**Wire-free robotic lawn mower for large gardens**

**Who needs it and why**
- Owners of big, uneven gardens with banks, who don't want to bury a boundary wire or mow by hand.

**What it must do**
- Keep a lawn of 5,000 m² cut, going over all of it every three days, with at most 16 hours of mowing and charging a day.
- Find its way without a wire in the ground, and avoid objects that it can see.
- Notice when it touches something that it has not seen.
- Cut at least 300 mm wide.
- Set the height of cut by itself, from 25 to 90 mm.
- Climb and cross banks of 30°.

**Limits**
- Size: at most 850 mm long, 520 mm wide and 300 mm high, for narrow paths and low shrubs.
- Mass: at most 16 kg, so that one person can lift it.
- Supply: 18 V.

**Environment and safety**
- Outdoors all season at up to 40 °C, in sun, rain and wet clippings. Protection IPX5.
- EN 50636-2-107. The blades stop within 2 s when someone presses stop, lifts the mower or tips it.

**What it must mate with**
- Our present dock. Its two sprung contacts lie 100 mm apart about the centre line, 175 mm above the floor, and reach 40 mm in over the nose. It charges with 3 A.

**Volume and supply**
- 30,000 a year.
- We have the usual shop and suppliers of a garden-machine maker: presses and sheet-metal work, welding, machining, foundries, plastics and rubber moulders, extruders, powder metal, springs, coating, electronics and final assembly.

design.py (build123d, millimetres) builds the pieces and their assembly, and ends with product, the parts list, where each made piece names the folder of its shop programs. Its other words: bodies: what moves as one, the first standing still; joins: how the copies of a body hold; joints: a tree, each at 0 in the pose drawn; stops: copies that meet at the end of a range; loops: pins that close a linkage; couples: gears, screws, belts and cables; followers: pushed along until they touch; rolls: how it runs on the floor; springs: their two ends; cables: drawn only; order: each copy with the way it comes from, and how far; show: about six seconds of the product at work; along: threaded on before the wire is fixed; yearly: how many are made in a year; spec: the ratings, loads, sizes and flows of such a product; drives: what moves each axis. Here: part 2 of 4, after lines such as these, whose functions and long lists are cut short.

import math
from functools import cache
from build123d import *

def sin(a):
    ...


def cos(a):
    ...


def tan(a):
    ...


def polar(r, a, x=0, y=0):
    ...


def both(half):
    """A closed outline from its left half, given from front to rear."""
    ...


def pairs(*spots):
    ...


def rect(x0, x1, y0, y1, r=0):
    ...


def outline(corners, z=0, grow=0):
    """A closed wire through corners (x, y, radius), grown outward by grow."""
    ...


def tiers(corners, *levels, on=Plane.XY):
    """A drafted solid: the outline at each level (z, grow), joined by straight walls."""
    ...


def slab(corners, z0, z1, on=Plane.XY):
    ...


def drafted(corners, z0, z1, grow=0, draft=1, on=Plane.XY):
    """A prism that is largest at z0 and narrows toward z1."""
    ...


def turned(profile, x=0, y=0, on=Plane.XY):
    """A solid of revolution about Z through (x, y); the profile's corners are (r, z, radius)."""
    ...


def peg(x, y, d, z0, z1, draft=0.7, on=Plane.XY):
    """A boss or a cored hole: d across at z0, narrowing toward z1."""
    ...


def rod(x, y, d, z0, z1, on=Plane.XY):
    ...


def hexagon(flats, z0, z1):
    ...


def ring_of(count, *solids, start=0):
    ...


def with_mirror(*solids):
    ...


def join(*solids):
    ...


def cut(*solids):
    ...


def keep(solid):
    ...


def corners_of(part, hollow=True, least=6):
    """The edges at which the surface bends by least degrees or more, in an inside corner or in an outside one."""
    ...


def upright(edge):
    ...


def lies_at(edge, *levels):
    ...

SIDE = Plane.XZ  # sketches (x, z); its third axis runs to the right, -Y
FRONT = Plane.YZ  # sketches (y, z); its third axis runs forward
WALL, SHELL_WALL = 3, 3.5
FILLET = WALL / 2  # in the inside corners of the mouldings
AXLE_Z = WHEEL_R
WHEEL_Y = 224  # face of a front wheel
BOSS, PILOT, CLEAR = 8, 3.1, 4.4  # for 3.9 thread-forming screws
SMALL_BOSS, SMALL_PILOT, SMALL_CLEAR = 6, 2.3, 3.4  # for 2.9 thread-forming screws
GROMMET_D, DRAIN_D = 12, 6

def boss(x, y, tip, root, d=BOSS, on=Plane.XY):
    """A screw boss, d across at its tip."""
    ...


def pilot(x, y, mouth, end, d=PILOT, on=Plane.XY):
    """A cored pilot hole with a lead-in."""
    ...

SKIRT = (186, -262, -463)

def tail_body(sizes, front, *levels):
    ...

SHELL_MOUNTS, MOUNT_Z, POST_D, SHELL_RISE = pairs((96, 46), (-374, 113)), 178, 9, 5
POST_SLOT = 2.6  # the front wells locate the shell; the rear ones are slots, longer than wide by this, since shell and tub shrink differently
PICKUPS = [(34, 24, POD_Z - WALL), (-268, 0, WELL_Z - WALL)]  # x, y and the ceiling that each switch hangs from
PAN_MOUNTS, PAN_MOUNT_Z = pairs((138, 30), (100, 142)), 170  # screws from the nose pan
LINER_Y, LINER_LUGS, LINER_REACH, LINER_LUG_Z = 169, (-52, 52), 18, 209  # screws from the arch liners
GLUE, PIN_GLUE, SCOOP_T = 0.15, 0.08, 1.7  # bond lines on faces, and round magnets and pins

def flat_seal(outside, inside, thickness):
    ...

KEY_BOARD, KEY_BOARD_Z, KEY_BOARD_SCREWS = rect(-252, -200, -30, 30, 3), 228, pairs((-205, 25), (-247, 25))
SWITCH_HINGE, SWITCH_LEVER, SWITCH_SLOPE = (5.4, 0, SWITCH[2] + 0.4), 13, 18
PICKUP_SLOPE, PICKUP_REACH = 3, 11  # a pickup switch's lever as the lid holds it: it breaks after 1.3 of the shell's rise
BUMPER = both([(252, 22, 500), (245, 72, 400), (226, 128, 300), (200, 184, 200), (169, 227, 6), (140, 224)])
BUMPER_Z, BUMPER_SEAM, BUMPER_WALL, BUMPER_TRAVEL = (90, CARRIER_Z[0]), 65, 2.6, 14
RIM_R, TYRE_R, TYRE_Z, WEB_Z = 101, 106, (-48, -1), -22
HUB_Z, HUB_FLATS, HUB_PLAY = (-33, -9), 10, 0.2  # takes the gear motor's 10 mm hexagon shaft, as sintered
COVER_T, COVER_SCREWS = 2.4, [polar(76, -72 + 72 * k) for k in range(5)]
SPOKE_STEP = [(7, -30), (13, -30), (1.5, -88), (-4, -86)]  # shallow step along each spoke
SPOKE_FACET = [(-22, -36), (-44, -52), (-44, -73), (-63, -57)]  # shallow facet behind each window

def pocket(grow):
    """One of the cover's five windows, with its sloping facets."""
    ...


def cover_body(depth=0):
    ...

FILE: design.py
def make_right_wheel_cover():
    with BuildPart() as cover:
        join(cover_body() - cover_body(COVER_T))
        join(*ring_of(5, pocket(COVER_T) & cover_body(1)))
        join(turned([(13, 5), (15.2, 5), (15, -3), (13, -3)]), *(boss(x, y, WEB_Z, -1, SMALL_BOSS) for x, y in COVER_SCREWS))
        cut(*ring_of(5, slab(SPOKE_STEP, -5, 9) - cover_body(0.8), slab(SPOKE_FACET, -5, 9) - cover_body(0.6)))
        cut(*ring_of(5, pocket(0)), turned([(0, -5), (13.15, -5), (13, 3.2), (13, 10), (0, 10)]), *(pilot(x, y, WEB_Z, -2.5, SMALL_PILOT) for x, y in COVER_SCREWS))
    return cover.part


def make_left_wheel_cover():
    return mirror(make_right_wheel_cover(), Plane.XZ)


def make_wheel_ring():
    with BuildPart() as ring:
        join(turned([(94, -4.5), (100.4, -4.5), (100.3, 0.4, 1), (97.6, 0.4, 1), (97.5, -3.1, 0.7), (94, -3.1)]))
    return ring.part


def pry_notch():
    return tiers(rect(-17, -12.5, -2, 2), (5, 0.1), (6.8, 0))


def make_wheel_cap():
    """Two fingers snap behind the collar of the cover; their 45 degree backs let go when the cap is prised off."""
    with BuildPart() as cap:
        join(turned([(0, 8.5), (14.5, 8.2, 2), (14.7, 6), (12.9, 6), (12.9, -2.8), (13.6, -3.5), (13.6, -3.9), (12.6, -6.1), (11.6, -6.1), (11.4, 6.2), (0, 6.4)]))
        cut(*ring_of(2, tiers(rect(3.5, 18, -18, 18), (-7, 0.2), (6, 0))), pry_notch())
    return cap.part


def wheel_place(side, y=WHEEL_Y):
    """From a wheel's own frame to the machine: side -1 is the right, 1 the left."""
    return Location((0, side * y, AXLE_Z), (-90 * side, 0, 0))


# ---------------------------------------------------------------- chassis
TUB = both([(76, 66, 10), (-162, 66, 15), (-202, 110, 20), (-345, 110, 30), (-415, 74, 20), (-437, 30, 20)])
RIM_Z, FLANGE, TUB_DRAFT = 192, 5.6, 0.6
BAY_Z, BAY_ROOF, MID_Z, TAIL_Z, STEP_X = 72, 122, 162, 146, (-66, -286)  # undersides of the three floors, and the steps between them
EARS = [(85.5, 20, 0), (46, 75.5, 90), (-20, 75.5, 90), (-98, 75.5, 90), (-179, 98.6, 42), (-270, 119.5, 90), (-400, 92.4, 117), (-434, 57.2, 153)]  # x, y, heading
INSERT_D, INSERT_L = 5, 6  # M4 heat-set inserts
LID_CLEAR = 4.8  # ISO 273 coarse for M4: the lid's farthest screws lie 525 apart
GROOVE, GROOVE_DEPTH, GASKET_H = (0, 3.4), 2.6, 3.3
BAY_SCREWS, STRAP_SCREWS, BATTERY = pairs((-48, 70), (5, 70), (58, 70)), [(-50, 0), (44, 0)], (74, 112, 44)
BATTERY_X, BAY_CABLE, BATTERY_PAD = -3, (60, 34), (60, 20, 2)
STRAP_Z = BAY_ROOF - BATTERY[2] - 0.7 * BATTERY_PAD[2]  # the strap squeezes a foam pad against the pack
PAD, PAD_Y, PAD_SCREW, COLLAR, SPIGOT = 31.5, 75, 24.5, 7, 1.5  # seat of a wheel drive; the collars stand through its gasket and locate its flange
COLLAR_PLAY = 0.6  # takes up the different shrinkage of the moulded tub and the die-cast flange
SEAL_T, SEAL_GAP = 1.5, 1.2
PAD_SCREWS = [(x * PAD_SCREW, z * PAD_SCREW) for x in (-1, 1) for z in (-1, 1)]
PIVOT_X, PIVOT_Z, PIVOT_Y, LIFT_SEAL = -44, (142, 174), 84, (10, 16, 4)
FLOOR_GROMMETS = pairs((-84, 22))
VENT = (20, -40, RIM_Z + WALL)
SOCKET_D, SOCKET_Z = 29, 165  # one sealed socket in the front wall takes all the leads of the shell
SOCKET_ON = Plane((TUB[0][0] - (RIM_Z - SOCKET_Z) * tan(TUB_DRAFT), 0, SOCKET_Z), (0, 1, 0), (cos(TUB_DRAFT), 0, -sin(TUB_DRAFT)))
BUFFER_Y = 34  # two ribs on the front wall take a hard knock from the nose pan
MAIN_BOARD, MAIN_BOARD_Z = rect(-274, -104, -55, 55, 4), 172
MAIN_BOARD_SCREWS = pairs((-269, 50), (-189, 30), (-109, 50))
STEER_X, BEARING_Z, BEARING_SEAT, STEER_GAP = -396, (151, 170), 31.96, 42.5  # the seats of the two 6804 bearings are bored
STEER_PLATE_Z, STEER_PLATE_T, STEER_PLATE_SCREWS = 183, 2, [(-388, -71), (-340, -68), (-343, -14)]
STEER_DOWEL_R, STEER_DOWEL_ANGLES, STEER_DOWEL_D = 25, (-25, -155), 2.9  # two pins beside the kingpin set the gears' centres
LIFT_Z, LIFT_BASE_Z, LIFT_FACE, LIFT_FOOT_T = 148, 133, -11, 2.5
LIFT_SCREWS, LIFT_BEARING_SCREWS = pairs((-24, 21)), pairs((-50, 21))
DOME_Z, BLISTER_Z = 205, 211.5
TAIL_MOUNTS, TAIL_MOUNT_Z = [(-370, -80), (-370, 80), (-305, -80)], 134  # screws from the tail pan


def ear(x, y, heading, z0, z1, reach=6, grow=0):
    return Pos(x, y) * Rot(0, 0, heading) * drafted([(-reach, -4.6), (4.3, -4.3, 4), (4.3, 4.3, 4), (-reach, 4.6)], z0, z1, grow, 0.8)


def tub_ear(x, y, heading, face, depth, reach=6):
    """A lug for a threaded insert; its back slopes away from the wall."""
    slope = [(-12, face), (6, face), (6, face + depth * 0.97), (-12, face + depth * 1.05)]
    return ear(x, y, heading, face, face + depth * 1.2, reach, 0.4) & Pos(x, y) * Rot(0, 0, heading) * slab(slope, -6, 6, SIDE)


def tub_body(depth=0, front=BAY_Z):
    (a, b), lean = STEP_X, 0.6
    floors = [(100, 230), (100, front - depth), (a + 2 * lean, front - depth), (a, MID_Z, 4), (b, MID_Z, 4), (b - lean, TAIL_Z, 4), (-460, TAIL_Z), (-460, 230)]
    return drafted(TUB, RIM_Z + depth, 60, -depth, TUB_DRAFT) & tiers(floors, (-130, -depth), (130, -depth), on=SIDE)


def tub_room():
    with BuildPart() as room:
        join(tub_body(WALL, BAY_ROOF + WALL))
        fillet([edge for edge in corners_of(room.part, hollow=False) if edge.center().Z < RIM_Z], FILLET)
    return room.part


def bay():
    with BuildPart() as room:
        join(drafted(rect(STEP_X[0] + 3.7, 72.3, -62.3, 62.3, 6), BAY_Z - 1, BAY_ROOF, 0, TUB_DRAFT))
        fillet(room.edges().group_by(Axis.Z)[-1], FILLET)
    return room.part


def side_features():
    """What stands out of the right wall: the drive's seat and the two pivots."""
    square = rect(-PAD, PAD, AXLE_Z - PAD, AXLE_Z + PAD, PAD - PAD_SCREW)
    hollow = [(x, AXLE_Z + z) for x, z in both([(PAD - 3, PAD - 8), (PAD - 8, PAD - 3), (8 - PAD, PAD - 3), (3 - PAD, PAD - 8)])]
    pad = drafted(square, 64, PAD_Y, 0.2, 1, SIDE) - drafted(hollow, PAD_Y + 1, 63, 0, 1, SIDE)
    seats = [part for x, z in PAD_SCREWS for part in (boss(x, AXLE_Z + z, PAD_Y, 64, 10, SIDE), rod(x, AXLE_Z + z, COLLAR, PAD_Y - 1, PAD_Y + SEAL_GAP + SPIGOT, SIDE))]
    return [pad, *seats, boss(PIVOT_X, PIVOT_Z[0], PIVOT_Y, 64, 12.5, SIDE), boss(PIVOT_X, PIVOT_Z[1], PIVOT_Y, 64, 20.4, SIDE)]


def on_side_wall(point):
    """Whether a point lies on the outer face of a side wall, round the drive's seat and the lower pivot."""
    return abs(abs(point.Y) - TUB[0][1] + (RIM_Z - point.Z) * tan(TUB_DRAFT)) < 0.02 and abs(point.Z - AXLE_Z) < PAD + 2


def side_holes():
    """The lift shaft's bearing with the seat of its seal, and a window that passes the wheel motor's plug."""
    seat = PIVOT_Y - LIFT_SEAL[2] - 0.3
    seal = turned([(0, 58), (5.12, 58), (5.12, seat), (8, seat), (8, PIVOT_Y - 0.3), (8.8, PIVOT_Y + 1), (0, PIVOT_Y + 1)], PIVOT_X, PIVOT_Z[1], SIDE)
    return [seal, drafted(rect(-13, 13, 128.5, 139.5, 2), 70, 58, 0, 1, SIDE)]


def socket_hole():
    return rod(0, SOCKET_Z, SOCKET_D + 0.2, TUB[0][0] - WALL - 1, 140, FRONT)


def post_well(x, y, d, z0, z1, draft=0):
    """A step of the well for one of the shell's posts, d across at z0: round at the front, a slightly wider slot along X at the rear."""
    if x > 0:
        return peg(x, y, d, z0, z1, draft)
    r = d / 2 + 0.15
    return drafted(rect(x - r - POST_SLOT / 2, x + r + POST_SLOT / 2, y - r, y + r, r), z0, z1, 0, draft)


def make_tub():
    (low, high), seat = BEARING_Z, BEARING_SEAT / 2
    with BuildPart() as tub:
        join(tub_body())
        join(tiers(TUB, (RIM_Z - 5.9, -0.5), (RIM_Z - 5.5, FLANGE - 0.1), (RIM_Z, FLANGE)))
        fillet([edge for edge in corners_of(tub.part, least=60) if edge.center().Z > RIM_Z - 7], FILLET)
        join(*with_mirror(*(tub_ear(x, y, a, RIM_Z, -INSERT_L - 0.1, 10.5) for x, y, a in EARS)))
        join(*with_mirror(*(tub_ear(x, y, 90, BAY_Z, INSERT_L + 0.1) for x, y in BAY_SCREWS[1::2])))
        for (x, y), heading in zip(SHELL_MOUNTS, (0, 0, -117, 117)):
            join(Pos(x, y) * Rot(0, 0, heading) * drafted([(-19, -7.3), (0, -7.2), (0, 7.2), (-19, 7.3)], RIM_Z, RIM_Z - 3.5), post_well(x, y, 15.2, RIM_Z, MOUNT_Z - WALL, 1))
        join(*with_mirror(drafted(rect(TUB[0][0] - 3, TUB[0][0] + 1.4, BUFFER_Y - 2, BUFFER_Y + 2), RIM_Z - 5, 88, 0, TUB_DRAFT)))
        cut(tub_room(), bay(), socket_hole())
        cut(tiers(TUB, (RIM_Z - GROOVE_DEPTH, GROOVE[1]), (RIM_Z + 1, GROOVE[1] + 0.05)) - tiers(TUB, (RIM_Z - 4, GROOVE[0]), (RIM_Z + 2, GROOVE[0] - 0.08)))
        join(*with_mirror(*side_features()))
        fillet([edge for edge in corners_of(tub.part, least=45) if all(on_side_wall(edge @ t) for t in (0, 0.5, 1))], FILLET)
        join(turned([(0, TAIL_Z + 1), (19.4, TAIL_Z + 1), (19, high + 7), (0, high + 7)], STEER_X))
        join(*(Pos(STEER_X, 0) * Rot(0, 0, a) * tiers(rect(18, 32, -1.3, 1.3), (TAIL_Z + 1, 0), (high, -0.3)) for a in (0, 60, 120, 180)))
        join(*(Pos(STEER_X, 0) * Rot(0, 0, a) * part for a in STEER_DOWEL_ANGLES
               for part in (drafted(rect(18, STEER_DOWEL_R + 3, -2, 2), TAIL_Z + 1, STEER_PLATE_Z, 0, 0.55), rod(STEER_DOWEL_R, 0, STEER_DOWEL_D, STEER_PLATE_Z - 1, STEER_PLATE_Z + STEER_PLATE_T))))
        fillet([edge for edge in corners_of(tub.part, least=45) if lies_at(edge, TAIL_Z + WALL)], FILLET)
        join(*(boss(x, y, MAIN_BOARD_Z, MID_Z + 1, SMALL_BOSS) for x, y in MAIN_BOARD_SCREWS), *(boss(x, y, STEER_PLATE_Z, TAIL_Z + 1, 7.4) for x, y in STEER_PLATE_SCREWS))
        join(*(boss(x, y, TAIL_MOUNT_Z, TAIL_Z + 1) for x, y in TAIL_MOUNTS))
        join(*(boss(x, y, LIFT_BASE_Z, BAY_ROOF + 1, SMALL_BOSS) for x, y in LIFT_SCREWS), *(boss(x, y, STRAP_Z, BAY_ROOF + 1) for x, y in STRAP_SCREWS))
        join(*(boss(x, y, z, BAY_ROOF + 1, SMALL_BOSS) for x, y in LIFT_BEARING_SCREWS for z in (LIFT_BASE_Z - LIFT_FOOT_T, BAY_ROOF - 3)))
        join(*(drafted(rect(BATTERY_X + s * 38.8 - 1.2, BATTERY_X + s * 38.8 + 1.2, y - 10, y + 10), BAY_ROOF + 1, BAY_ROOF - 14) for s, y in pairs((-1, 36), (1, 36)) if (s, y) != (1, 36)))
        join(*(drafted(rect(x - 1.2, x + 1.2, s * (BATTERY[1] / 2 + 0.3), s * 63.5), BAY_ROOF + 1, BAY_ROOF - 22) for x in (-22, 16) for s in (-1, 1)))
        cut(turned([(0, TAIL_Z - 1), (16.8, TAIL_Z - 1), (seat, TAIL_Z + 0.4), (seat, low + 7), (14.9, low + 7), (14.7, high), (seat, high), (seat, high + 6.5), (16.8, high + 8),
                    (0, high + 8)], STEER_X))
        cut(*(rod(x, y, INSERT_D, RIM_Z - 8, RIM_Z + 1) for x, y, _ in pairs(*EARS)), *(rod(x, y, INSERT_D, BAY_Z - 1, BAY_Z + 8) for x, y in BAY_SCREWS))
        cut(*(pilot(x, y, MAIN_BOARD_Z, MID_Z + 1.4, SMALL_PILOT) for x, y in MAIN_BOARD_SCREWS), *(pilot(x, y, STEER_PLATE_Z, TAIL_Z + 3.5) for x, y in STEER_PLATE_SCREWS))
        cut(*(pilot(x, y, LIFT_BASE_Z, BAY_ROOF + 2.5, SMALL_PILOT) for x, y in LIFT_SCREWS), *(pilot(x, y, TAIL_MOUNT_Z, TAIL_Z) for x, y in TAIL_MOUNTS))
        cut(*(pilot(x, y, LIFT_BASE_Z - LIFT_FOOT_T, BAY_ROOF - 1, SMALL_PILOT) for x, y in LIFT_BEARING_SCREWS))
        cut(*(pilot(x, y, STRAP_Z, BAY_ROOF - 13) for x, y in STRAP_SCREWS), *(peg(x, y, 4.4, BAY_ROOF + 4, BAY_ROOF - 10.5, 1) for x, y in STRAP_SCREWS))
        cut(*(post_well(x, y, POST_D + 0.6, MOUNT_Z, RIM_Z + 1, -1) for x, y in SHELL_MOUNTS), *(post_well(x, y, 6.8, MOUNT_Z - 4, MOUNT_Z + 1) for x, y in SHELL_MOUNTS))
        cut(rod(*BAY_CABLE, 14, BAY_ROOF - 1, BAY_ROOF + 4), *(rod(x, y, GROMMET_D, MID_Z - 1, MID_Z + 4) for x, y in FLOOR_GROMMETS))
        cut(*with_mirror(*side_holes(), *(pilot(x, AXLE_Z + z, PAD_Y + SEAL_GAP + SPIGOT, 65, PILOT, SIDE) for x, z in PAD_SCREWS),
                         turned([(0, 66.5), (2.6, 66.5), (2.75, PIVOT_Y - 9), (3, PIVOT_Y - 9), (3, PIVOT_Y + 1), (0, PIVOT_Y + 1)], PIVOT_X, PIVOT_Z[0], SIDE)))
    return tub.part


def make_tub_gasket():
    low, top = RIM_Z - GROOVE_DEPTH, RIM_Z  # the lid squeezes it by a fifth, down to the rim
    with BuildPart() as gasket:
        join(tiers(TUB, (low, GROOVE[1] - 0.6), (low + GASKET_H, GROOVE[1] - 0.6)))
        cut(tiers(TUB, (low - 1, GROOVE[0] + 0.6), (top + 2, GROOVE[0] + 0.6)))
    return gasket.part


def lid_dome(depth=0):
    dome = tiers(TUB, (RIM_Z + 1 - depth, -depth), (DOME_Z - depth, -2.5 - depth)) & tiers(rect(-450, -72, -130, 130), (RIM_Z - 4, -depth), (DOME_Z + 1, -4 - depth))
    return [dome, tiers(rect(STEER_X - 14, STEER_X + 46, -16, 16, 9), (DOME_Z - 4, -depth), (BLISTER_Z - depth, -2 - depth))]


def pickup_rib(x, y, ceiling):
    """Holds a pickup switch's lever pressed with its rear edge."""
    edge = x + SWITCH_HINGE[0] - PICKUP_REACH
    top = ceiling - SWITCH_HINGE[2] - PICKUP_REACH * tan(PICKUP_SLOPE) - 0.16
    return drafted(rect(edge - 0.1, edge + 2.3, y - 7, y + 7), top, (RIM_Z + WALL if x > 0 else DOME_Z) - 1, -0.1, -1)


def make_tub_lid():
    top = RIM_Z + WALL
    with BuildPart() as lid:
        join(drafted(TUB, RIM_Z, top, FLANGE), *with_mirror(*(ear(x, y, a, RIM_Z, top) for x, y, a in EARS)))
        join(*lid_dome())
        cut(*lid_dome(WALL))
        fillet([edge for edge in corners_of(lid.part, least=45) if edge.center().Z > top - 0.1], FILLET)
        join(*(pickup_rib(*at) for at in PICKUPS))
        cut(*(rod(x, y, LID_CLEAR, RIM_Z - 1, top + 1) for x, y, _ in pairs(*EARS)), rod(*VENT[:2], GROMMET_D, RIM_Z - 1, top + 1))
    return lid.part


BAY_RIM, BAY_SEAL_T, BAY_SEAL_GAP = rect(STEP_X[0] - 0.5, 76.5, -66.5, 66.5, 10), 3, 2
BAY_SEAL = rect(STEP_X[0], 76, -66, 66, 9.5), rect(STEP_X[0] + 5.5, 70.5, -60.5, 60.5, 4)
BAY_LID_Z = BAY_Z - BAY_SEAL_GAP - WALL


def make_battery_lid():
    with BuildPart() as lid:
        join(drafted(BAY_RIM, BAY_LID_Z + WALL, BAY_LID_Z), *with_mirror(*(ear(x, y, 90, BAY_LID_Z + WALL, BAY_LID_Z) for x, y in BAY_SCREWS[1::2])))
        join(*(peg(x, y, 7.6, BAY_LID_Z + 1, BAY_Z) for x, y in BAY_SCREWS), drafted(BAY_RIM, BAY_LID_Z + 1, BAY_LID_Z - 5, -2.5, 2) - drafted(BAY_RIM, BAY_LID_Z - 6, BAY_LID_Z + 2, -5, 2))
        join(drafted(BAY_RIM, BAY_LID_Z + 1, BAY_Z + 1.5, -6.2) - drafted(BAY_RIM, BAY_Z + 2, BAY_LID_Z, -8))  # locates the seal
        cut(*(rod(x, y, CLEAR, 60, 80) for x, y in BAY_SCREWS))
    return lid.part


def make_battery_seal():
    return flat_seal(*BAY_SEAL, BAY_SEAL_T)


STRAP_T, STRAP = 2, rect(STRAP_SCREWS[0][0] - 7, STRAP_SCREWS[1][0] + 7, -12, 12, 3)


def make_battery_strap():
    with BuildPart() as strap:
        with BuildSketch():
            add(Face(outline(STRAP)))
            with Locations(*STRAP_SCREWS):
                Circle(CLEAR / 2, mode=Mode.SUBTRACT)
        extrude(amount=STRAP_T, dir=(0, 0, 1))
    return strap.part


# ---------------------------------------------------------------- pans and liners that close the underside
NOSE_PAN = both([(270, 166), (38, 166, 8), (38, 79, 6), (77, 79, 4)])
NOSE_DRAINS = pairs(*((x, y) for x in (107, 145) for y in (15, 45, 80, 121, 157)), (85, 15), (85, 45), (46, 90), (46, 121), (46, 154))  # at the low end of each cell
TAIL_DRAINS = [(-430, -110), (-430, 110), (-425, -66), (-420, 66), (-370, 145), (-335, -150), (-285, -158), (-325, -110), (-290, -110), (-325, -60)]
NOSE_PAN_Z, NOSE_PAN_RISE, NOSE_PAN_TOP, PAN_WALL = 85, 6, 116, 2.7
TAIL_PAN = [(-500, -220), (-254, -220), (-254, -162, 20), (-351, 63, 103), (-351, 220), (-500, 220)]  # follows the deck's curved wall
TAIL_PAN_Z, WELL_R = (108, 130), 50
LINER = [(-84, 112, 5), (-31, 112, 3), (-31, 150, 28), (31, 150, 28), (31, 112, 3), (84, 112, 5), (84, 198, 12), (44, 233, 80), (-44, 233, 80), (-84, 198, 12)]


def under_slope(lift):
    """All that lies under the nose pan's sloping floor, or under a plane lift above it."""
    return slab([(0, 40), (260, 40), *((x, NOSE_PAN_Z + lift + (x - 38) * tan(NOSE_PAN_RISE)) for x in (260, 0))], -200, 200, SIDE)


def pan_rim():
    """All that lies under the edge of the nose pan's rim, which rises behind the bumper."""
    return slab([(0, 40), (260, 40), (260, NOSE_PAN_TOP), (212, NOSE_PAN_TOP), (204, 107.5), (0, 107.5)], -200, 200, SIDE)


def nose_pan_plan(depth=0):
    """Its front is the inside of the bumper at the end of its travel, so a knock goes into the pan."""
    front = drafted(both([*BUMPER[:5], (0, BUMPER[4][1])]), NOSE_PAN_TOP + 1, 80, -BUMPER_WALL - 0.36 - depth)
    return Pos(-BUMPER_TRAVEL, 0) * front & drafted(NOSE_PAN, NOSE_PAN_TOP + 1, 80, -depth)


def tower(x, y, top, foot, depth=0):
    return peg(x, y, 14.4 - 2 * depth, top - depth * WALL / PAN_WALL, foot, -2)


def make_nose_pan():
    ribs = [rect(38.5 if abs(y) > 79 else 77.5, min(200 - abs(y) / 4, 190), y - 1.1, y + 1.1) for y in (-142, -100, -60, -30, 0, 30, 60, 100, 142)] + [rect(x - 1.1, x + 1.1, -165, 165) for x in (100, 138)]
    with BuildPart() as pan:
        join(nose_pan_plan() & pan_rim())
        cut(nose_pan_plan(PAN_WALL) - under_slope(WALL))
        join(*(drafted(rib, 84, 106, 0.2, 0.6) & nose_pan_plan(1) for rib in ribs), *(tower(x, y, PAN_MOUNT_Z, 84) for x, y in PAN_MOUNTS))
        cut(under_slope(0))
        floor = Pos(38, 0, NOSE_PAN_Z + WALL) * Rot(0, -NOSE_PAN_RISE, 0)
        fillet([edge for edge in corners_of(pan.part) if upright(edge) or lies_at(edge.moved(floor.inverse()), 0)], FILLET)
        cut(*(tower(x, y, PAN_MOUNT_Z, 80, PAN_WALL) for x, y in PAN_MOUNTS))
        cut(*(rod(x, y, CLEAR, 160, 180) for x, y in PAN_MOUNTS), *(peg(x, y, DRAIN_D, 80, 106, 1) for x, y in NOSE_DRAINS))
    return pan.part


def tail_pan_body(depth=0):
    low, top = TAIL_PAN_Z[0] + depth * WALL / PAN_WALL, TAIL_PAN_Z[1] + depth
    body = tail_body(SKIRT, -200, (low, -6.4 - depth), (top, -6 - depth)) & drafted(TAIL_PAN, top + 1, low - 1, -depth)
    return body - peg(STEER_X, 0, 2 * (WELL_R + depth) + 1, low - 1, top + 1, 1)


def make_tail_pan():
    low, top = TAIL_PAN_Z
    ribs = [rect(-470, -240, y - 1.1, y + 1.1) for y in (-140, -80, 80)] + [rect(x - 1.1, x + 1.1, -190, y) for x, y in ((-345, -45), (-305, -80))]
    with BuildPart() as pan:
        join(tail_pan_body())
        cut(tail_pan_body(PAN_WALL))
        join(*(drafted(rib, low + 1, top - 8, 0.1, 0.6) & tail_pan_body(1) for rib in ribs), *(tower(x, y, TAIL_MOUNT_Z, low + 1) for x, y in TAIL_MOUNTS))
        fillet([edge for edge in corners_of(pan.part) if upright(edge) or lies_at(edge, low + WALL)], FILLET)
        cut(*(tower(x, y, TAIL_MOUNT_Z, low - 1, PAN_WALL) for x, y in TAIL_MOUNTS), *(peg(x, y, 14, low - 1, top, 1) for x, y in SHELL_MOUNTS[2:]))
        cut(*(rod(x, y, CLEAR, low, TAIL_Z) for x, y in TAIL_MOUNTS), *(peg(x, y, DRAIN_D, low - 1, low + 4, 1) for x, y in TAIL_DRAINS))
    return pan.part


def liner_holes():
    return [rod(x, -LINER_REACH, CLEAR, 60, LINER_LUG_Z + 1) for x in LINER_LUGS]


def make_arch_liner():
    """The left liner, about its outer face; the right one is the same piece turned round."""
    ribs = [rect(x - 1.1, x + 1.1, 113, 214) for x in (-62, -42, 42, 62)] + [rect(-83, 83, z - 1.1, z + 1.1) for z in (162, 186)]
    with BuildPart() as liner:
        join(drafted(LINER, 11, 0, on=SIDE))
        cut(drafted([(x, z, max(r, 5)) for x, z, r in LINER], 12, WALL, -PAN_WALL, on=SIDE))
        fillet(corners_of(liner.part), FILLET)
        join(*(drafted(rib, 1, 9, 0, 0.6, SIDE) for rib in ribs))
        join(*(drafted(rect(x - 7, x + 7, LINER_LUG_Z - WALL - 0.2, LINER_LUG_Z + 0.2), 1, LINER_REACH + 6, 0, 0.6, SIDE) for x in LINER_LUGS))
        cut(*liner_holes())
    return liner.part


# ---------------------------------------------------------------- wheel drives (z runs outward from the machine's centre plane)
DRIVE_Z, MOTOR_FACE, NOSE_END, SHAFT_END = PAD_Y + SEAL_GAP, 168, 187, WHEEL_Y + HUB_Z[1] - 1  # the axle screw clamps the hub against the shaft's shoulder
FLANGE_Z, GASKET_HOLE, NOSE_BORE, DRIVE_HOLE = DRIVE_Z + 4, 48, 22.4, 3.2
GLAND_D, GLAND_Z = 4.6, NOSE_END - 1.3  # squeezes a 2.8 x 1 O-ring by a fifth on the plain shank of each motor screw
DRIVE_FINS, DRIVE_SCREWS = range(96, 167, 10), [polar(18, 45 + 90 * k) for k in range(4)]
WHEEL_BEARING, WHEEL_BEARING_Z = (12, 28, 8), MOTOR_FACE + 3.5
MOTOR_END = 68  # the motor's brake reaches into the hollow of the tub's seat


def flange_holes():
    return [peg(x, y, CLEAR + 0.3, DRIVE_Z - 1, DRIVE_Z + 6, 2) + peg(x, y, COLLAR + COLLAR_PLAY, DRIVE_Z - 1, DRIVE_Z + SPIGOT, 2) for x, y in PAD_SCREWS]


def make_drive_housing():
    seat = WHEEL_BEARING[1] / 2
    fins = [p for z in DRIVE_FINS for p in ((25, z - 1.6), (29, z - 1.1), (29, z + 1.1), (25, z + 1.6))]
    roof = [(-33, DRIVE_Z - 1), (33, DRIVE_Z - 1), (33, FLANGE_Z - 0.13), (0, FLANGE_Z + 0.3), (-33, FLANGE_Z - 0.13)]  # draft on the flange's face
    flange = both([(PAD, PAD - 0.5, 6.5), (0, PAD), (-PAD, PAD - 0.5, 6.5)])
    with BuildPart() as housing:
        join(turned([(0, DRIVE_Z + 1), (25, DRIVE_Z + 1), *fins, (25, WHEEL_BEARING_Z), (17.3, WHEEL_BEARING_Z), (16.9, NOSE_END), (0, NOSE_END)]))
        join(slab(flange, DRIVE_Z, DRIVE_Z + 5) & slab(roof, -40, 40, SIDE))
        join(*(peg(x, y, 8.4, WHEEL_BEARING_Z - 1, NOSE_END, 1.2) for x, y in DRIVE_SCREWS))
        cut(peg(0, 0, 45.6, DRIVE_Z - 1, MOTOR_FACE, 1), rod(0, 0, NOSE_BORE, MOTOR_FACE - 1, NOSE_END))
        cut(turned([(0, WHEEL_BEARING_Z), (seat, WHEEL_BEARING_Z), (seat, NOSE_END - 0.4), (seat + 0.4, NOSE_END), (0, NOSE_END)]))  # seat of the 6001 bearing and its seal
        cut(*(rod(x, y, DRIVE_HOLE, MOTOR_FACE - 1, NOSE_END + 1) for x, y in DRIVE_SCREWS), *flange_holes())
        cut(*(peg(x, y, GLAND_D, GLAND_Z, NOSE_END + 1, -2) for x, y in DRIVE_SCREWS))
    return housing.part


def make_drive_gasket():
    with BuildPart() as gasket:
        with BuildSketch():
            RectangleRounded(2 * PAD, 2 * PAD, PAD - PAD_SCREW)
            Circle(GASKET_HOLE / 2, mode=Mode.SUBTRACT)
            with Locations(*PAD_SCREWS):
                Circle(COLLAR / 2, mode=Mode.SUBTRACT)
        extrude(amount=SEAL_T)
    return gasket.part


def make_wheel_motor():
    with BuildPart() as motor:
        join(turned([(0, MOTOR_END), (20, MOTOR_END, 2), (20, 126), (21, 126), (21, MOTOR_FACE), (11, MOTOR_FACE), (11, MOTOR_FACE + 2), (0, MOTOR_FACE + 2)]))
        cut(rod(0, 0, 12.1, MOTOR_FACE - 12, NOSE_END), *(rod(x, y, 3, MOTOR_FACE - 8, MOTOR_FACE + 1) for x, y in DRIVE_SCREWS))
    return motor.part


def make_wheel_shaft():
    with BuildPart() as shaft:
        join(rod(0, 0, 12, MOTOR_FACE - 11.9, WHEEL_Y + HUB_Z[0]), hexagon(HUB_FLATS, 180, SHAFT_END))
        cut(rod(0, 0, 6, SHAFT_END - 18, SHAFT_END + 1))
    return shaft.part


# ---------------------------------------------------------------- steered wheel (about the steering axis)
REAR_R, HUB_R, HUB_W, AXLE_D, AXLE_FLATS, AXLE_END = 60, 46, 40, 10, 8, 43
TREAD_ROWS, TREAD_COUNT = [(-8.4, 0), (8.4, 15)], 12
FORK_Y, FORK_Z, KINGPIN_TOP, KINGPIN_FLAT = (25, 30), (130, 143), 199.5, 8.5
FORK_FOOT, FORK_PAD, AXLE_SLOT, KINGPIN_FOOT = 48, REAR_R + 11, AXLE_FLATS + 0.2, 18
KINGPIN_D = (11, KINGPIN_FOOT + 0.03, 20, 22)  # cable way, knurled press fit in the fork, 6804 bearings, shaft seal
FLAT_Z, CLIP_GROOVE = BEARING_Z[1] + 9, (19, 1.3)  # DIN 471 groove
MODULE, GEAR_TEETH, PINION_TEETH, GEAR_Z = 1.25, 51, 17, (189, 196)
GEAR_GATE = 15.5  # the gear is fed on a pad beside its hub, beyond the circlip's reach
CLIP_Z = GEAR_Z[1] + 0.3  # end play, so that the circlip always goes in
PINION_Z, PINION_BORE = (STEER_PLATE_Z + 3, GEAR_Z[1] + 0.5), (8.08, 3.04)
STEER_MOTOR_SCREWS = [(x, y) for x in (-13, 35) for y in (-15, 15)]
STEER_RANGE, STOP_RIB = 100, (31, 3)  # a rib under the gear (reach, thickness) meets a horn of the plate at each end, so the hub's lead cannot wind up
STEER_HORN = [polar(STOP_RIB[1] / 2, -STEER_RANGE, *polar(r, 90 - STEER_RANGE)) for r in (33, 15.5)] + [(9, -14)]
STEER_PLATE = [(-416, -63, 3), (-396, -63, 3), (-394, -78, 3), (-332, -76, 4), (-334, -7, 4), *((STEER_X + x, y, 1.5) for x, y in STEER_HORN),
               *((STEER_X - x, y, 1.5) for x, y in STEER_HORN[::-1]), (-426, -22, 3), (-416, -34, 3)]
STEER_PLATE_HOLES = [(STEER_X, -STEER_GAP, 13.1), *((x, y, CLEAR) for x, y in STEER_PLATE_SCREWS), *((STEER_X + x, y - STEER_GAP, CLEAR) for x, y in STEER_MOTOR_SCREWS),
                     *((*polar(STEER_DOWEL_R, a, STEER_X), STEER_DOWEL_D + 0.1) for a in STEER_DOWEL_ANGLES)]
INDEX_R, INDEX_ANGLE = 24, -42  # magnet in the gear that marks straight ahead
# The hub's lead runs up the left leg under a cover, over the crown and into the side of the kingpin: it never passes the tread
LEAD_PORT_Z, LEAD_PORT_D, LEG_LEAN = 139.6, 6.5, math.degrees(math.atan2(1.5, FORK_Z[0] + 6 - FORK_FOOT))
LEG_ON = Plane((0, FORK_Y[1] + 0.9, FORK_FOOT), (-1, 0, 0), (0, cos(LEG_LEAN), sin(LEG_LEAN)))  # the leg's outer face: y runs up from its foot
LEAD_COVER, LEAD_COVER_T, LEAD_COVER_SCREWS = [(-13.5, -1, 5), (13.5, -1, 5), (13.5, 24, 8), (5.5, 46, 8), (5.5, 80), (-5.5, 80), (-5.5, 46, 8), (-13.5, 24, 8)], 2, [(-10.5, 66), (10.5, 66)]
LEAD_COVER_RIDGE = [(-5, 17.5), (31, 17.5), (58, 7.5), (90, 7.5)]  # y, height


def fork_gap():
    """The room between the legs."""
    inner, low = FORK_Y[0], FORK_Z[0]
    return slab([(inner - 0.5, FORK_FOOT - 1), (inner - 2.2, low, 4), (2.2 - inner, low, 4), (0.5 - inner, FORK_FOOT - 1)], -60, 60, FRONT)


def fork_taper():  # the legs' edges lean by 3 degrees, since the die's halves shut along them
    return slab([(-15, FORK_Z[1]), (15, FORK_Z[1]), (20, FORK_FOOT), (-20, FORK_FOOT)], -40, 40, SIDE)


def cored_seat():
    """The kingpin's seat as cast."""
    return peg(0, 0, KINGPIN_FOOT - 0.6, FORK_Z[0] - 1, FORK_Z[1] + 1, 3)


def fork_casting():
    outer, (low, top) = FORK_Y[1], FORK_Z
    with BuildPart() as casting:
        join(slab([(outer + 0.9, FORK_FOOT), (outer - 0.6, low + 6, 8), (0.6 - outer, low + 6, 8), (-outer - 0.9, FORK_FOOT)], -24, 24, FRONT))
        keep(fork_taper())
        join(peg(0, 0, 27.4, low + 1, top, 2))
        cut(fork_gap(), cored_seat())
        cut(drafted(rect(-LEAD_PORT_D / 2, LEAD_PORT_D / 2, 4, 18), top + 1, LEAD_PORT_Z - LEAD_PORT_D / 2, 0, 3))
    return casting.part


def make_fork():
    inner, outer = FORK_Y
    with BuildPart() as fork:
        join(fork_casting())
        cut(*with_mirror(slab(rect(-30, 30, outer, 40), 40, FORK_PAD)), slab(rect(-30, 30, -inner, inner), 40, FORK_PAD))
        cut(slab(rect(-AXLE_SLOT / 2, AXLE_SLOT / 2, -40, 40), 40, REAR_R + AXLE_D / 2), rod(0, 0, KINGPIN_FOOT, FORK_Z[0] - 1, FORK_Z[1] + 1))
        cut(*(rod(x, y, 3, -8, 1, LEG_ON) for x, y in LEAD_COVER_SCREWS))
    return fork.part


def lead_cover_body(depth=0):
    ridge = [*((y, z - depth * 1.03) for y, z in LEAD_COVER_RIDGE), (90, -9), (-5, -9)]
    return drafted(LEAD_COVER, -depth, 20, -depth) & slab(ridge, -20, 20, FRONT)


def lead_cover_mouth():
    return drafted(rect(-3.3, 3.3, 70, 84), -1, LEAD_COVER_RIDGE[-1][1] - 2.2, 0, 3)


def make_lead_cover():
    t, (x, y) = LEAD_COVER_T, LEAD_COVER_SCREWS[1]
    with BuildPart() as cover:
        join(lead_cover_body(), drafted(rect(-x - 4.5, x + 4.5, y - 4.5, y + 4.5, 3), 0, t))
        cut(lead_cover_body(t))
        fillet([edge for edge in corners_of(cover.part, least=45) if edge.center().Z > t + 0.1], t / 2)
        cut(lead_cover_mouth(), *(rod(x, y, SMALL_CLEAR, -1, 4) for x, y in LEAD_COVER_SCREWS))
    return cover.part


def make_kingpin():
    (low, top), (bore, foot, journal, collar) = FORK_Z, (d / 2 for d in KINGPIN_D)
    with BuildPart() as kingpin:
        with BuildSketch(Plane.XZ):
            Polygon((bore, low), (foot - 0.5, low), (foot, low + 1), (foot, top), (collar - 0.5, top), (collar, top + 0.5), (collar, BEARING_Z[0] - 0.5), (collar - 0.3, BEARING_Z[0]),
                    (journal, BEARING_Z[0]), (journal, KINGPIN_TOP - 0.5), (journal - 0.5, KINGPIN_TOP), (bore, KINGPIN_TOP), align=None)
            with Locations((CLIP_GROOVE[0] / 2, CLIP_Z)):
                Rectangle(2, CLIP_GROOVE[1], align=Align.MIN, mode=Mode.SUBTRACT)
        revolve(axis=Axis.Z)
        cut(slab(rect(-12, 12, KINGPIN_FLAT, 12), FLAT_Z, KINGPIN_TOP + 1), rod(0, LEAD_PORT_Z, LEAD_PORT_D, -12, 0, SIDE))
    return kingpin.part


def gear_outline(teeth, turn=0):
    """Involute teeth of 20 degrees, thinned for backlash; one stands at the angle turn."""
    pitch = MODULE * teeth / 2
    base, tip, root = pitch * cos(20), pitch + MODULE, pitch - 1.25 * MODULE
    involute = lambda r: math.degrees(math.sqrt(r * r - base * base) / base - math.acos(base / r))
    half = lambda r: 90 / teeth - math.degrees(0.06 / pitch) + involute(pitch) - involute(max(r, base))
    flank, edges = [root, (max(root, base) + pitch) / 2, pitch, (pitch + tip) / 2, tip], []
    for k in range(teeth):
        a = turn + k * 360 / teeth
        up, down = ([polar(r, a + s * half(r)) for r in flank] for s in (-1, 1))
        edges += [Edge.make_spline(up), Edge.make_line(up[-1], down[-1]), Edge.make_spline(down[::-1]), Edge.make_line(down[0], polar(root, a + 360 / teeth - half(root)))]
    return Face(Wire(edges))


def d_bore(d, flat, z0, z1, draft=0):
    """A round bore or shaft with a flat at y = flat; it widens from z0 by the draft."""
    return peg(0, 0, d, z0, z1, -draft) & drafted(rect(-d, d, -d, flat), z0, z1, 0, -draft)

def make_steering_gear():
    low, top = GEAR_Z
    with BuildPart() as gear:
        extrude(Pos(0, 0, low) * gear_outline(GEAR_TEETH, -90), top - low, dir=(0, 0, 1))
        join(peg(0, 0, 25.4, low + 1, BEARING_Z[1] + 8), rod(0, 0, 23.2, BEARING_Z[1] + 7, low))
        join(drafted(rect(-STOP_RIB[1] / 2, STOP_RIB[1] / 2, 11.5, STOP_RIB[0]), low, STEER_PLATE_Z + 0.3, 0.03, 0.5))
        cut(turned([(13, top + 1), (13.2, low + 3), (27.3, low + 3), (27.5, top + 1)]), *(d_bore(20.12, KINGPIN_FLAT + 0.08, low, end, 0.55) for end in (FLAT_Z, 200)))
        cut(peg(0, 0, 20.36, FLAT_Z + 0.4, BEARING_Z[1], -0.6))
        join(peg(*polar(INDEX_R, INDEX_ANGLE), 8, low + 1, low + 5), drafted(rect(-2, 2, 12, GEAR_GATE + 2), low + 1, top))
        cut(rod(*polar(INDEX_R, INDEX_ANGLE), 4 + 2 * PIN_GLUE, low - 1, low + 2))
    return gear.part


def make_steering_pinion():
    low, top = PINION_Z
    with BuildPart() as pinion:
        extrude(Pos(0, 0, low) * gear_outline(PINION_TEETH, 90 + 180 / PINION_TEETH), top - low, dir=(0, 0, 1))
        cut(d_bore(*PINION_BORE, low - 1, top + 1))
    return pinion.part


def make_steering_plate():
    with BuildPart() as plate:
        with BuildSketch():
            add(Face(outline(STEER_PLATE)))
            for x, y, d in STEER_PLATE_HOLES:
                with Locations((x, y)):
                    Circle(d / 2, mode=Mode.SUBTRACT)
        extrude(amount=STEER_PLATE_T, dir=(0, 0, 1))
    return plate.part


def make_steering_motor():
    with BuildPart() as motor:
        join(slab(rect(-18, 40, -20, 20, 3), -33, 0), rod(0, 0, 13, -1, 1), turned([(0, 39), (15.75, 39), (15.75, 92, 1.5), (6, 92), (6, 95), (0, 95)], 0, -16.5, FRONT))
        cut(rod(0, 0, 8.1, -20, 2), *(rod(x, y, 4, -6, 1) for x, y in STEER_MOTOR_SCREWS))
    return motor.part


def make_steering_shaft():
    with BuildPart() as shaft:
        join(rod(0, 0, 8, -19.9, 3), d_bore(8, 3, 2, 15))
    return shaft.part


def make_hub_axle():
    with BuildPart() as axle:
        join(rod(0, 0, AXLE_D, -AXLE_END, AXLE_END) & slab(rect(-AXLE_FLATS / 2, AXLE_FLATS / 2, -9, 9), -50, 50))
        join(turned([(0, -FORK_Y[0]), (7.5, -FORK_Y[0]), (7.5, -15), (36, -15), (36, 15), (7.5, 15), (7.5, FORK_Y[0]), (0, FORK_Y[0])]))
        cut(slab(rect(-2, 2, -2, 6), -AXLE_END - 1, 1.6 - AXLE_END))  # the lead leaves by this slot
    return axle.part


def make_hub_rotor():
    w = HUB_W / 2
    with BuildPart() as rotor:
        join(turned([(7.55, -w - 2), (16, -w - 2), (20, -w), (HUB_R, -w, 1), (HUB_R, w, 1), (20, w), (16, w + 2), (7.55, w + 2), (7.55, 15.1), (36.5, 15.1), (36.5, -15.1), (7.55, -15.1)]))
    return rotor.part


def make_rear_tyre():
    w = HUB_W / 2
    tread = lambda z, turn: Rot(0, 0, turn) * Pos(0, 0, z) * tiers(rect(-4, 4, -8.5, 8.5), (52, 0), (REAR_R, -1.2), on=FRONT)
    with BuildPart() as tyre:
        join(turned([(HUB_R - 0.2, -w), (54, -w, 2), (54, w, 2), (HUB_R - 0.2, w)]))
        join(*ring_of(TREAD_COUNT, *(tread(*row) for row in TREAD_ROWS), start=-90))
    return tyre.part


# ---------------------------------------------------------------- deck (z = 0 is the plane of the blades)
CUT_RANGE, CUT_HEIGHT, LEVEL_CUT, LINK = (20, 100), 60, 78, 88  # the links lie level at LEVEL_CUT
DISCS = [(-176, -85), (-248, 85)]
DECK_FRONT, SKID_X, SKID_Y, DECK_HALF = -85, -54, (134, 152), 180  # a horn on each side reaches ahead of the blades
DECK = [*((x, -y, r) for x, y, r in ((-135, DECK_HALF, 8), (-107, SKID_Y[1], 8), (SKID_X, SKID_Y[1], 4), (SKID_X, SKID_Y[0], 4), (DECK_FRONT, 122, 8))),
        (DECK_FRONT, 122, 8), (SKID_X, SKID_Y[0], 4), (SKID_X, SKID_Y[1], 4), (-107, SKID_Y[1], 8), (-135, DECK_HALF, 8), (-343, DECK_HALF, 95), (-343, 65, 95), (-238, -DECK_HALF, 95)]
# The deck's wall guards the blades at the sides and behind, to 5 below their plane at every height of cut. On the horns it rises as two skids, on which the deck rides up
SKID = [(-400, -5), (-88, -5, 12), (SKID_X - 6, 17), (SKID_X - 6.1, 21), (-400, 21)]
DECK_Z, CUP_R, CUP_BORE, CUP_TOP, CAP_T = 20, 32, 58.4, 55, 2.5
CUTTER_CABLE_Z, CUTTER_CABLE_WAYS, RIB_R = 46, (110, -60), 82
DECK_DRAINS = [polar(r, a, x, y) for x, y in DISCS for r in (45, 70) for a in range(0, 360, 45)] + [(-110, 20), (-110, 95), (-150, 95), (-150, 152), (-118, 142), (-66, 142), (-66, -142), (-270, -30)]
CUTTER_SCREWS, CAP_SCREWS = [polar(24, 45 + 90 * k) for k in range(4)], [polar(34.4, a) for a in (90, 270)]
BRACKET_T = 2.5
BRACKET_X, BRACKET_Y, BRACKET_Z, BRACKET_SCREWS = PIVOT_X - LINK, PIVOT_Y - BRACKET_T, 35, [(0, 27.5), (-28, 43.5), (28, 43.5)]
BRACKET_PIVOTS, PIVOT_HOLE = [z - LEVEL_CUT for z in PIVOT_Z], 5.1
BRACKET, BRACKET_FOOT = (9, BRACKET_PIVOTS[1] + 8), [(9, 22, 6), (35, 39, 4), (35, 50.5, 4)]  # half width and top of the upright; half of the foot
DISC_R, BLADE_CIRCLE, HUB_CIRCLE, DISC_TOP, DISC_T, BLADE_T = 80, 65, 13, 14.5, 2.5, 0.7
BLADE, BLADE_HOLE, BEVEL = (-11.5, 24.5, 9), 5.9, 20  # 36 x 18, swinging on the shoulder of an M4 blade screw
HUB_D, HUB_T, HUB_BORE = 36, 7, (8.08, 3.04)  # bonded on the motor's 8 mm shaft, whose flat carries the torque either way round
LEVER, LEVER_Y, LEVER_LEAN = 37, 12.5, -3  # a lever on each side loads the nut on its axis; lean: back of plumb (negative) with the links level
LEVER_HUB, NUT_PIN, FLOAT = 5, 6, 15  # the shaft can turn FLOAT degrees in the levers, so the deck rides up over bumps


def link_angle(cut_height):
    return math.degrees(math.asin((cut_height - LEVEL_CUT) / LINK))


def nut_x(cut_height):
    return PIVOT_X + (PIVOT_Z[1] - LIFT_Z) * tan(LEVER_LEAN - link_angle(cut_height))


def deck_bosses():
    return pairs(*((BRACKET_X + x, BRACKET_Y + y) for x, y in BRACKET_SCREWS))


def make_deck():
    top = DECK_Z + WALL
    with BuildPart() as deck:
        join(drafted(DECK, DECK_Z, top + 5))
        cut(drafted([(x, y, max(r, 5)) for x, y, r in DECK], top + 11, top, -2.9))
        wall = (drafted(DECK, DECK_Z, -6, 0, 0.6) - drafted(DECK, -7, DECK_Z + 1, -2.7, 0.6)) & slab(SKID, -200, 200, SIDE)
        join(wall - drafted(rect(-100, 0, 5 - SKID_Y[1], SKID_Y[1] - 5), -7, DECK_Z + 1))
        (x0, _), (x1, y1) = deck_bosses()[1], deck_bosses()[5]
        join(*(drafted(rib, top - 1, top + 8.5) for rib in (rect(-177, x1, y1 - 1.2, y1 + 1.2), rect(x0 - 1.2, x0 + 1.2, -16, DECK_HALF - 16))))  # tie the left bracket's bosses
        for x, y in DISCS:
            join(peg(x, y, 2 * CUP_R + 0.6, top - 1, CUP_TOP, 0.6), *(boss(x + u, y + v, CUP_TOP, top - 1, 6.6) for u, v in CAP_SCREWS))
            join(*(Pos(x, y) * Rot(0, 0, a) * drafted(rect(CUP_R - 1, RIB_R, -1.2, 1.2), top - 1, top + 8) for a in range(22, 360, 45)))
            join(*(turned([(r - 1.25, top - 1), (r + 1.25, top - 1), (r + 1.1, top + 9), (r - 1.1, top + 9)], x, y) for r in (58, RIB_R)))
        on_ring, *free = (boss(x, y, BRACKET_Z, top - 1) for x, y in deck_bosses())
        join(*free)
        fillet([edge for edge in corners_of(deck.part) if lies_at(edge, DECK_Z, top) or upright(edge) and edge.center().Z > top], FILLET)
        join(on_ring)
        for x, y in DISCS:
            cut(turned([(0, top), (CUP_BORE / 2, top, 0.6), (CUP_BORE / 2 + (CUP_TOP + 1 - top) * tan(0.6), CUP_TOP + 1), (0, CUP_TOP + 1)], x, y))
            cut(rod(x, y, 39, DECK_Z - 1, top + 1), *(rod(x + u, y + v, SMALL_CLEAR, DECK_Z - 1, top + 1) for u, v in CUTTER_SCREWS))
            cut(*(hole for u, v in CAP_SCREWS for hole in (pilot(x + u, y + v, CUP_TOP, CUP_TOP - 13, SMALL_PILOT), peg(x + u, y + v, 4.2, DECK_Z - 1, CUP_TOP - 15, 1))))
        cut(*(pilot(x, y, BRACKET_Z, top - 0.5) for x, y in deck_bosses()), *(rod(x, y, DRAIN_D - 1, DECK_Z - 1, top + 1) for x, y in DECK_DRAINS))
        cut(*(Pos(x, y) * Rot(0, 0, a) * drafted(rect(25, 36, -3, 3), CUP_TOP + 1, CUTTER_CABLE_Z - 2.6) for (x, y), a in zip(DISCS, CUTTER_CABLE_WAYS)))
    return deck.part


def make_motor_cap():
    with BuildPart() as cap:
        join(peg(0, 0, 2 * CUP_R, CUP_TOP, CUP_TOP + CAP_T, 2), *(ear(*spot, a, CUP_TOP, CUP_TOP + CAP_T) for spot, a in zip(CAP_SCREWS, (90, 270))))
        join(turned([(26.6, CUP_TOP + 1), (29.2, CUP_TOP + 1), (29, CUP_TOP - 1.6), (26.8, CUP_TOP - 1.6)]))
        cut(*(rod(x, y, SMALL_CLEAR, 50, 60) for x, y in CAP_SCREWS))
    return cap.part


def make_cutter_motor():
    face = DECK_Z + WALL
    with BuildPart() as motor:
        join(turned([(0, face), (28.5, face), (28.5, face + 8), (27, face + 9), (27, face + 27, 3), (10, face + 27), (9, face + 30), (0, face + 30)]))
        cut(rod(0, 0, 8.1, face - 1, face + 24), *(rod(x, y, 3, face - 1, face + 7) for x, y in CUTTER_SCREWS))
    return motor.part


def make_cutter_shaft():
    with BuildPart() as shaft:
        join(rod(0, 0, 8, DISC_TOP + HUB_T, DECK_Z + 26.9), d_bore(8, 3, DISC_TOP, DISC_TOP + 8))
        cut(rod(0, 0, 4, DISC_TOP - 1, DISC_TOP + 13))
    return shaft.part


def make_disc_hub():
    with BuildPart() as hub:
        with BuildSketch(Plane.XZ):
            with Locations((0, DISC_TOP)):
                Rectangle(HUB_D / 2, HUB_T, align=Align.MIN)
        revolve(axis=Axis.Z)
        chamfer(hub.edges().filter_by(GeomType.CIRCLE), 0.5)
        cut(d_bore(*HUB_BORE, 10, 25))
        with PolarLocations(HUB_CIRCLE, 3, 60), Locations((0, 0, DISC_TOP + HUB_T)):
            Hole(2)
    return hub.part


def make_disc():
    flat, t = 3, DISC_T
    ramp = Pos(BLADE_CIRCLE, 0) * tiers([(-3.5, 0), (-5, -13), (-8, -29), (-3, -14), (2.5, -9), (3.5, 0), (2.5, 9), (-3, 14), (-8, 29), (-5, 13)], (flat + 1, 0.8), (1, 0))
    with BuildPart() as disc:
        join(turned([(0, 3), (8.3, 3, 2), (8.6, DISC_TOP - t), (24, DISC_TOP - t, 4), (51, flat, 8), (DISC_R, flat, 3), (DISC_R + 0.2, 10), (DISC_R - 2.2, 10), (DISC_R - 2.4, flat + t, 1),
                     (51.4, flat + t, 6), (24.4, DISC_TOP, 6), (6.5, DISC_TOP), (6.2, 3 + t), (0, 3 + t)]))
        join(*ring_of(3, ramp & slab([(-32, flat + 1), (-32, flat), (-9, 1), (9, 1), (32, flat), (32, flat + 1)], 40, 90, FRONT), boss(BLADE_CIRCLE, 0, 1, flat + 1, 10), boss(BLADE_CIRCLE, 0, 9.5, flat + 1, 10)))
        cut(*ring_of(3, rod(BLADE_CIRCLE, 0, 5, 0, 11)), *ring_of(3, rod(HUB_CIRCLE, 0, CLEAR, 5, 20), start=60))
    return disc.part


def make_blade():
    heel, tip, half = BLADE
    with BuildPart() as blade:
        with BuildSketch(Plane.YZ.offset(heel)):
            Polygon((-half, 0), (half, 0), (half - BLADE_T / tan(BEVEL), BLADE_T), (BLADE_T / tan(BEVEL) - half, BLADE_T), align=None)
        extrude(amount=tip - heel)
        Hole(BLADE_HOLE / 2)
    return blade.part


def make_deck_bracket():
    t, (half, top), (wide, foot, _) = BRACKET_T, BRACKET, BRACKET_FOOT[-1]
    angle = [(0, top + 9), (0, BRACKET_Z, 2 * t), (foot + 1, BRACKET_Z), (foot + 1, BRACKET_Z + t), (t, BRACKET_Z + t, t), (t, top + 9)]
    with BuildPart() as bracket:
        join(slab(angle, -wide - 1, wide + 1, FRONT))
        keep(slab([(half, -1), *BRACKET_FOOT, *((-x, y, r) for x, y, r in BRACKET_FOOT[::-1]), (-half, -1)], 20, top + 1))
        keep(slab([(-50, 20), (50, 20), (50, 50), (half, 50), (half, top, half - 1), (-half, top, half - 1), (-half, 50), (-50, 50)], -60, 60, SIDE))
        cut(*(rod(0, z, PIVOT_HOLE, -5, 5, SIDE) for z in BRACKET_PIVOTS), *(rod(x, y, CLEAR, 30, 40) for x, y in BRACKET_SCREWS))
    return bracket.part


LINK_W, ARM_BORE, PIN_D, PIN_L = 9.6, 10.15, 3, 18


def link_bar(bore):
    """A link along -X from its chassis pivot, ribbed on both sides of its web."""
    w = LINK_W / 2
    with BuildPart() as link:
        join(tiers(rect(-LINK, 0, -6, 6), (-w + 0.6, -0.1), (0, 0), (w - 0.6, -0.1)))
        cut(*(drafted(rect(-LINK - 1, 1, -3.8, 3.8), s * (w + 1), s * 1.3) for s in (-1, 1)))
        join(*(turned([(0, -w), (r - 0.1, -w), (r, 0), (r - 0.1, w), (0, w)], x) for x, r in ((0, bore / 2 + 3.9), (-LINK, 6.5))))
        cut(rod(0, 0, bore, -6, 6), rod(-LINK, 0, 6.2, -6, 6))
    return link.part


def make_guide_link():
    return link_bar(6.2)


def make_lift_arm():
    with BuildPart() as arm:
        join(link_bar(ARM_BORE))
        cut(rod(0, 0, PIN_D, -10, 10, SIDE))
    return arm.part


ARM_Y = PIVOT_Y + 5
SHAFT_D, SHAFT_HALF = 10, ARM_Y + 6
PIN_Y = (-ARM_Y, ARM_Y, *(side * LEVER_Y + s * (LEVER_HUB + 1.6) for side in (1, -1) for s in (-1, 1)))


def make_lift_shaft():
    with BuildPart() as shaft:
        Cylinder(SHAFT_D / 2, 2 * SHAFT_HALF)
        chamfer(shaft.edges().filter_by(GeomType.CIRCLE), 0.5)
        cut(*(rod(0, -y, PIN_D, -6, 6, SIDE) for y in PIN_Y))
    return shaft.part


def make_lift_lever():
    w, half = LEVER_HUB, NUT_PIN / 2 + 0.15
    fork = both([(22, half, 2.5), (LEVER, half, 0.6), (LEVER, 6.5, 1.5), (22, 10, 10), (0, 8)])
    with BuildPart() as lever:
        join(Rot(0, 0, LEVER_LEAN - 90) * tiers(fork, (-2.8, -0.04), (0, 0), (2.8, -0.04)))
        join(turned([(0, -w - 3), (9.1, -w - 3), (9.2, 0), (9.1, w + 3), (0, w + 3)]))
        cut(rod(0, 0, SHAFT_D + 0.25, -9, 9), *(Rot(0, 0, a) * slab(rect(-1.5, 1.5, -10, 10), s * w, s * 9) for a in (0, -FLOAT) for s in (-1, 1)))  # leaves four dogs
    return lever.part


LIFT_T, NUT_L, LIFT_THREAD, NUT_MAGNET = 2.5, 12, (2.5, 47.3), (-5, -7.5)
HOME_SENSOR = (LIFT_FACE - LIFT_T, -5, LIFT_Z - 6.5)  # faces the nut's magnet across 1 mm at the lowest cut
LIFT_END, LIFT_TOP, LIFT_SIDES, LIFT_HOLE = -58, LIFT_Z + 12, (-27, 27), 7.1
LIFT_BEARING_X, LIFT_JOURNAL = (-61.6, -58.6), 4  # carries the screw's far end
LIFT_MOTOR_SCREWS = [(-8.5, LIFT_Z), (8.5, LIFT_Z)]


def make_lift_nut():  # about the screw's axis
    sole, w = LIFT_BASE_Z + LIFT_T + 0.5 - LIFT_Z, NUT_L / 2
    foot = [(-8.5, sole), (8, sole), (8, sole + 2.6), (1.4, sole + 2.6), (1.4, 0), (-3, 0), (-8.5, -5, 2)]
    with BuildPart() as nut:
        join(tiers(foot, (-w, -0.07), (0, 0), (w, -0.07), on=FRONT), turned([(0, -w), (6.4, -w), (6.5, 0), (6.4, w), (0, w)], on=FRONT))
        join(*with_mirror(rod(0, 0, NUT_PIN, -5, -LEVER_Y - 3.5, SIDE)))
        cut(rod(0, 0, 6, -w - 1, w + 1, FRONT), rod(*NUT_MAGNET, 4 + 2 * PIN_GLUE, w - 2, w + 1, FRONT), peg(*NUT_MAGNET, 4.4, -w - 1, w - 4, 1, FRONT))
    return nut.part


def make_lift_bracket():
    t, x = LIFT_T, LIFT_FACE
    angle = [(LIFT_END, LIFT_BASE_Z), (x, LIFT_BASE_Z, 2 * t), (x, LIFT_TOP), (x - t, LIFT_TOP), (x - t, LIFT_BASE_Z + t, t), (LIFT_END, LIFT_BASE_Z + t)]
    with BuildPart() as bracket:
        join(slab(angle, -LIFT_SIDES[1], -LIFT_SIDES[0], SIDE))
        cut(rod(0, LIFT_Z, LIFT_HOLE, x - 4, x + 1, FRONT), *(rod(y, z, SMALL_CLEAR, x - 4, x + 1, FRONT) for y, z in LIFT_MOTOR_SCREWS))
        cut(*(rod(*at, SMALL_CLEAR, LIFT_BASE_Z - 1, LIFT_BASE_Z + 4) for at in LIFT_SCREWS + LIFT_BEARING_SCREWS))
    return bracket.part


def lift_bearing_holes():
    return [rod(x, y, SMALL_CLEAR, 100, LIFT_BASE_Z + 1) for x, y in LIFT_BEARING_SCREWS]


def make_lift_bearing():  # its foot is clamped under the bracket
    (back, front), low = LIFT_BEARING_X, LIFT_BASE_Z - LIFT_FOOT_T
    with BuildPart() as bearing:
        join(drafted([(-8.5, low), (8.5, low), (6, LIFT_Z + 6, 5), (-6, LIFT_Z + 6, 5)], back, front, 0, 0.5, FRONT))
        join(drafted(rect(-26, 26, low, LIFT_BASE_Z), back, LIFT_BEARING_SCREWS[0][0] + 5, 0.05, 0.5, FRONT))
        cut(rod(0, LIFT_Z, LIFT_JOURNAL + 0.2, back - 1, front + 1, FRONT), *lift_bearing_holes())
    return bearing.part


def make_lift_motor():  # z runs back from its face
    with BuildPart() as motor:
        join(turned([(0, -62), (12.2, -62, 1), (12.2, -23), (12.5, -23), (12.5, 0), (3.5, 0), (3.5, 2), (0, 2)]))
        cut(rod(0, 0, 4.1, -12, 3), *(rod(0, y, 3, -6, 1) for y, _ in LIFT_MOTOR_SCREWS))
    return motor.part


def make_lift_screw():
    with BuildPart() as screw:
        join(rod(0, 0, LIFT_JOURNAL, -11.9, LIFT_FACE - LIFT_BEARING_X[0]), rod(0, 0, 6, *LIFT_THREAD))
    return screw.part


# ---------------------------------------------------------------- boards and their plugs
BOARD_T = 1.6
LAMP_BOARD = rect(-31, 31, -9, 9, 2)
# kind: pins, pitch, depth, height
PLUGS = {"Power plug": (2, 7.2, 8.2, 21), "Charge plug": (2, 5, 5.6, 16), "Motor plug": (6, 3.96, 8.5, 16), "Signal plug": (6, 2.5, 5.8, 10), "Sensor plug": (4, 2.5, 5.8, 10),
         "Keypad plug": (5, 2.5, 5.8, 10), "Stop plug": (7, 2.5, 5.8, 10), "Pack plug": (4, 2, 4.5, 8), "Lamp plug": (5, 2, 4.5, 8)}
PIN_HOLES = {"Power plug": 4.5, "Charge plug": 1.8, "Motor plug": 1.7}
# reference: kind, middle, turn. Plugs of one kind have their supply on the same pins, so a swapped lead does no harm
MAIN_PLUGS = {"J1": ("Power plug", -111, 36.5, 90), "J2": ("Pack plug", -171, 49, 0), "J3": ("Motor plug", -130, -48, 0), "J4": ("Motor plug", -130, 48, 0),
              "J5": ("Motor plug", -267, 0, 90), "J6": ("Motor plug", -111, -22, 90), "J7": ("Motor plug", -111, 12, 90), "J8": ("Signal plug", -268, -32, 90),
              "J9": ("Signal plug", -156, -49, 0), "J10": ("Sensor plug", -187, 49, 0), "J11": ("Sensor plug", -203, 49, 0), "J12": ("Keypad plug", -223.25, 49, 0),
              "J13": ("Stop plug", -241.75, 49, 0), "J14": ("Lamp plug", -195, -49, 0), "J16": ("Charge plug", -154, 48, 0),
              "J17": ("Sensor plug", -250, -49, 0), "J18": ("Sensor plug", -175, -49, 0)}
LAMP_LEAD = (12, 5.5)  # the lamp boards lie outside the sealed rooms, so their leads are soldered in and coated over
SIGNAL_LEAD, CUTTER_LEAD = (0, 0, 3), (0, 0, 4)  # x, y, d in a grommet
LINE_PLUG, TWIN_Y = (9, 30), 1.6  # in-line plugs, where a module or the battery comes off its loom
SHELL_PLUG = (32, 12, 46)  # across; from and to, ahead of the tub's wall
HUB_LEAD_D, KINGPIN_BUSH_Z = 3.5, 154


def board(corners, holes):
    with BuildPart() as blank:
        with BuildSketch():
            add(Face(outline(corners)))
            with Locations(*holes):
                Circle(1.6, mode=Mode.SUBTRACT)
        extrude(amount=BOARD_T, dir=(0, 0, 1))
    return blank.part


def make_main_board():
    with BuildPart() as main:
        add(board(MAIN_BOARD, MAIN_BOARD_SCREWS))
        for kind, d in PIN_HOLES.items():
            with Locations(*main_plugs(kind)), GridLocations(PLUGS[kind][1], 0, PLUGS[kind][0], 1):
                Hole(d / 2)
    return main.part


def make_keypad_board():
    return board(KEY_BOARD, KEY_BOARD_SCREWS)
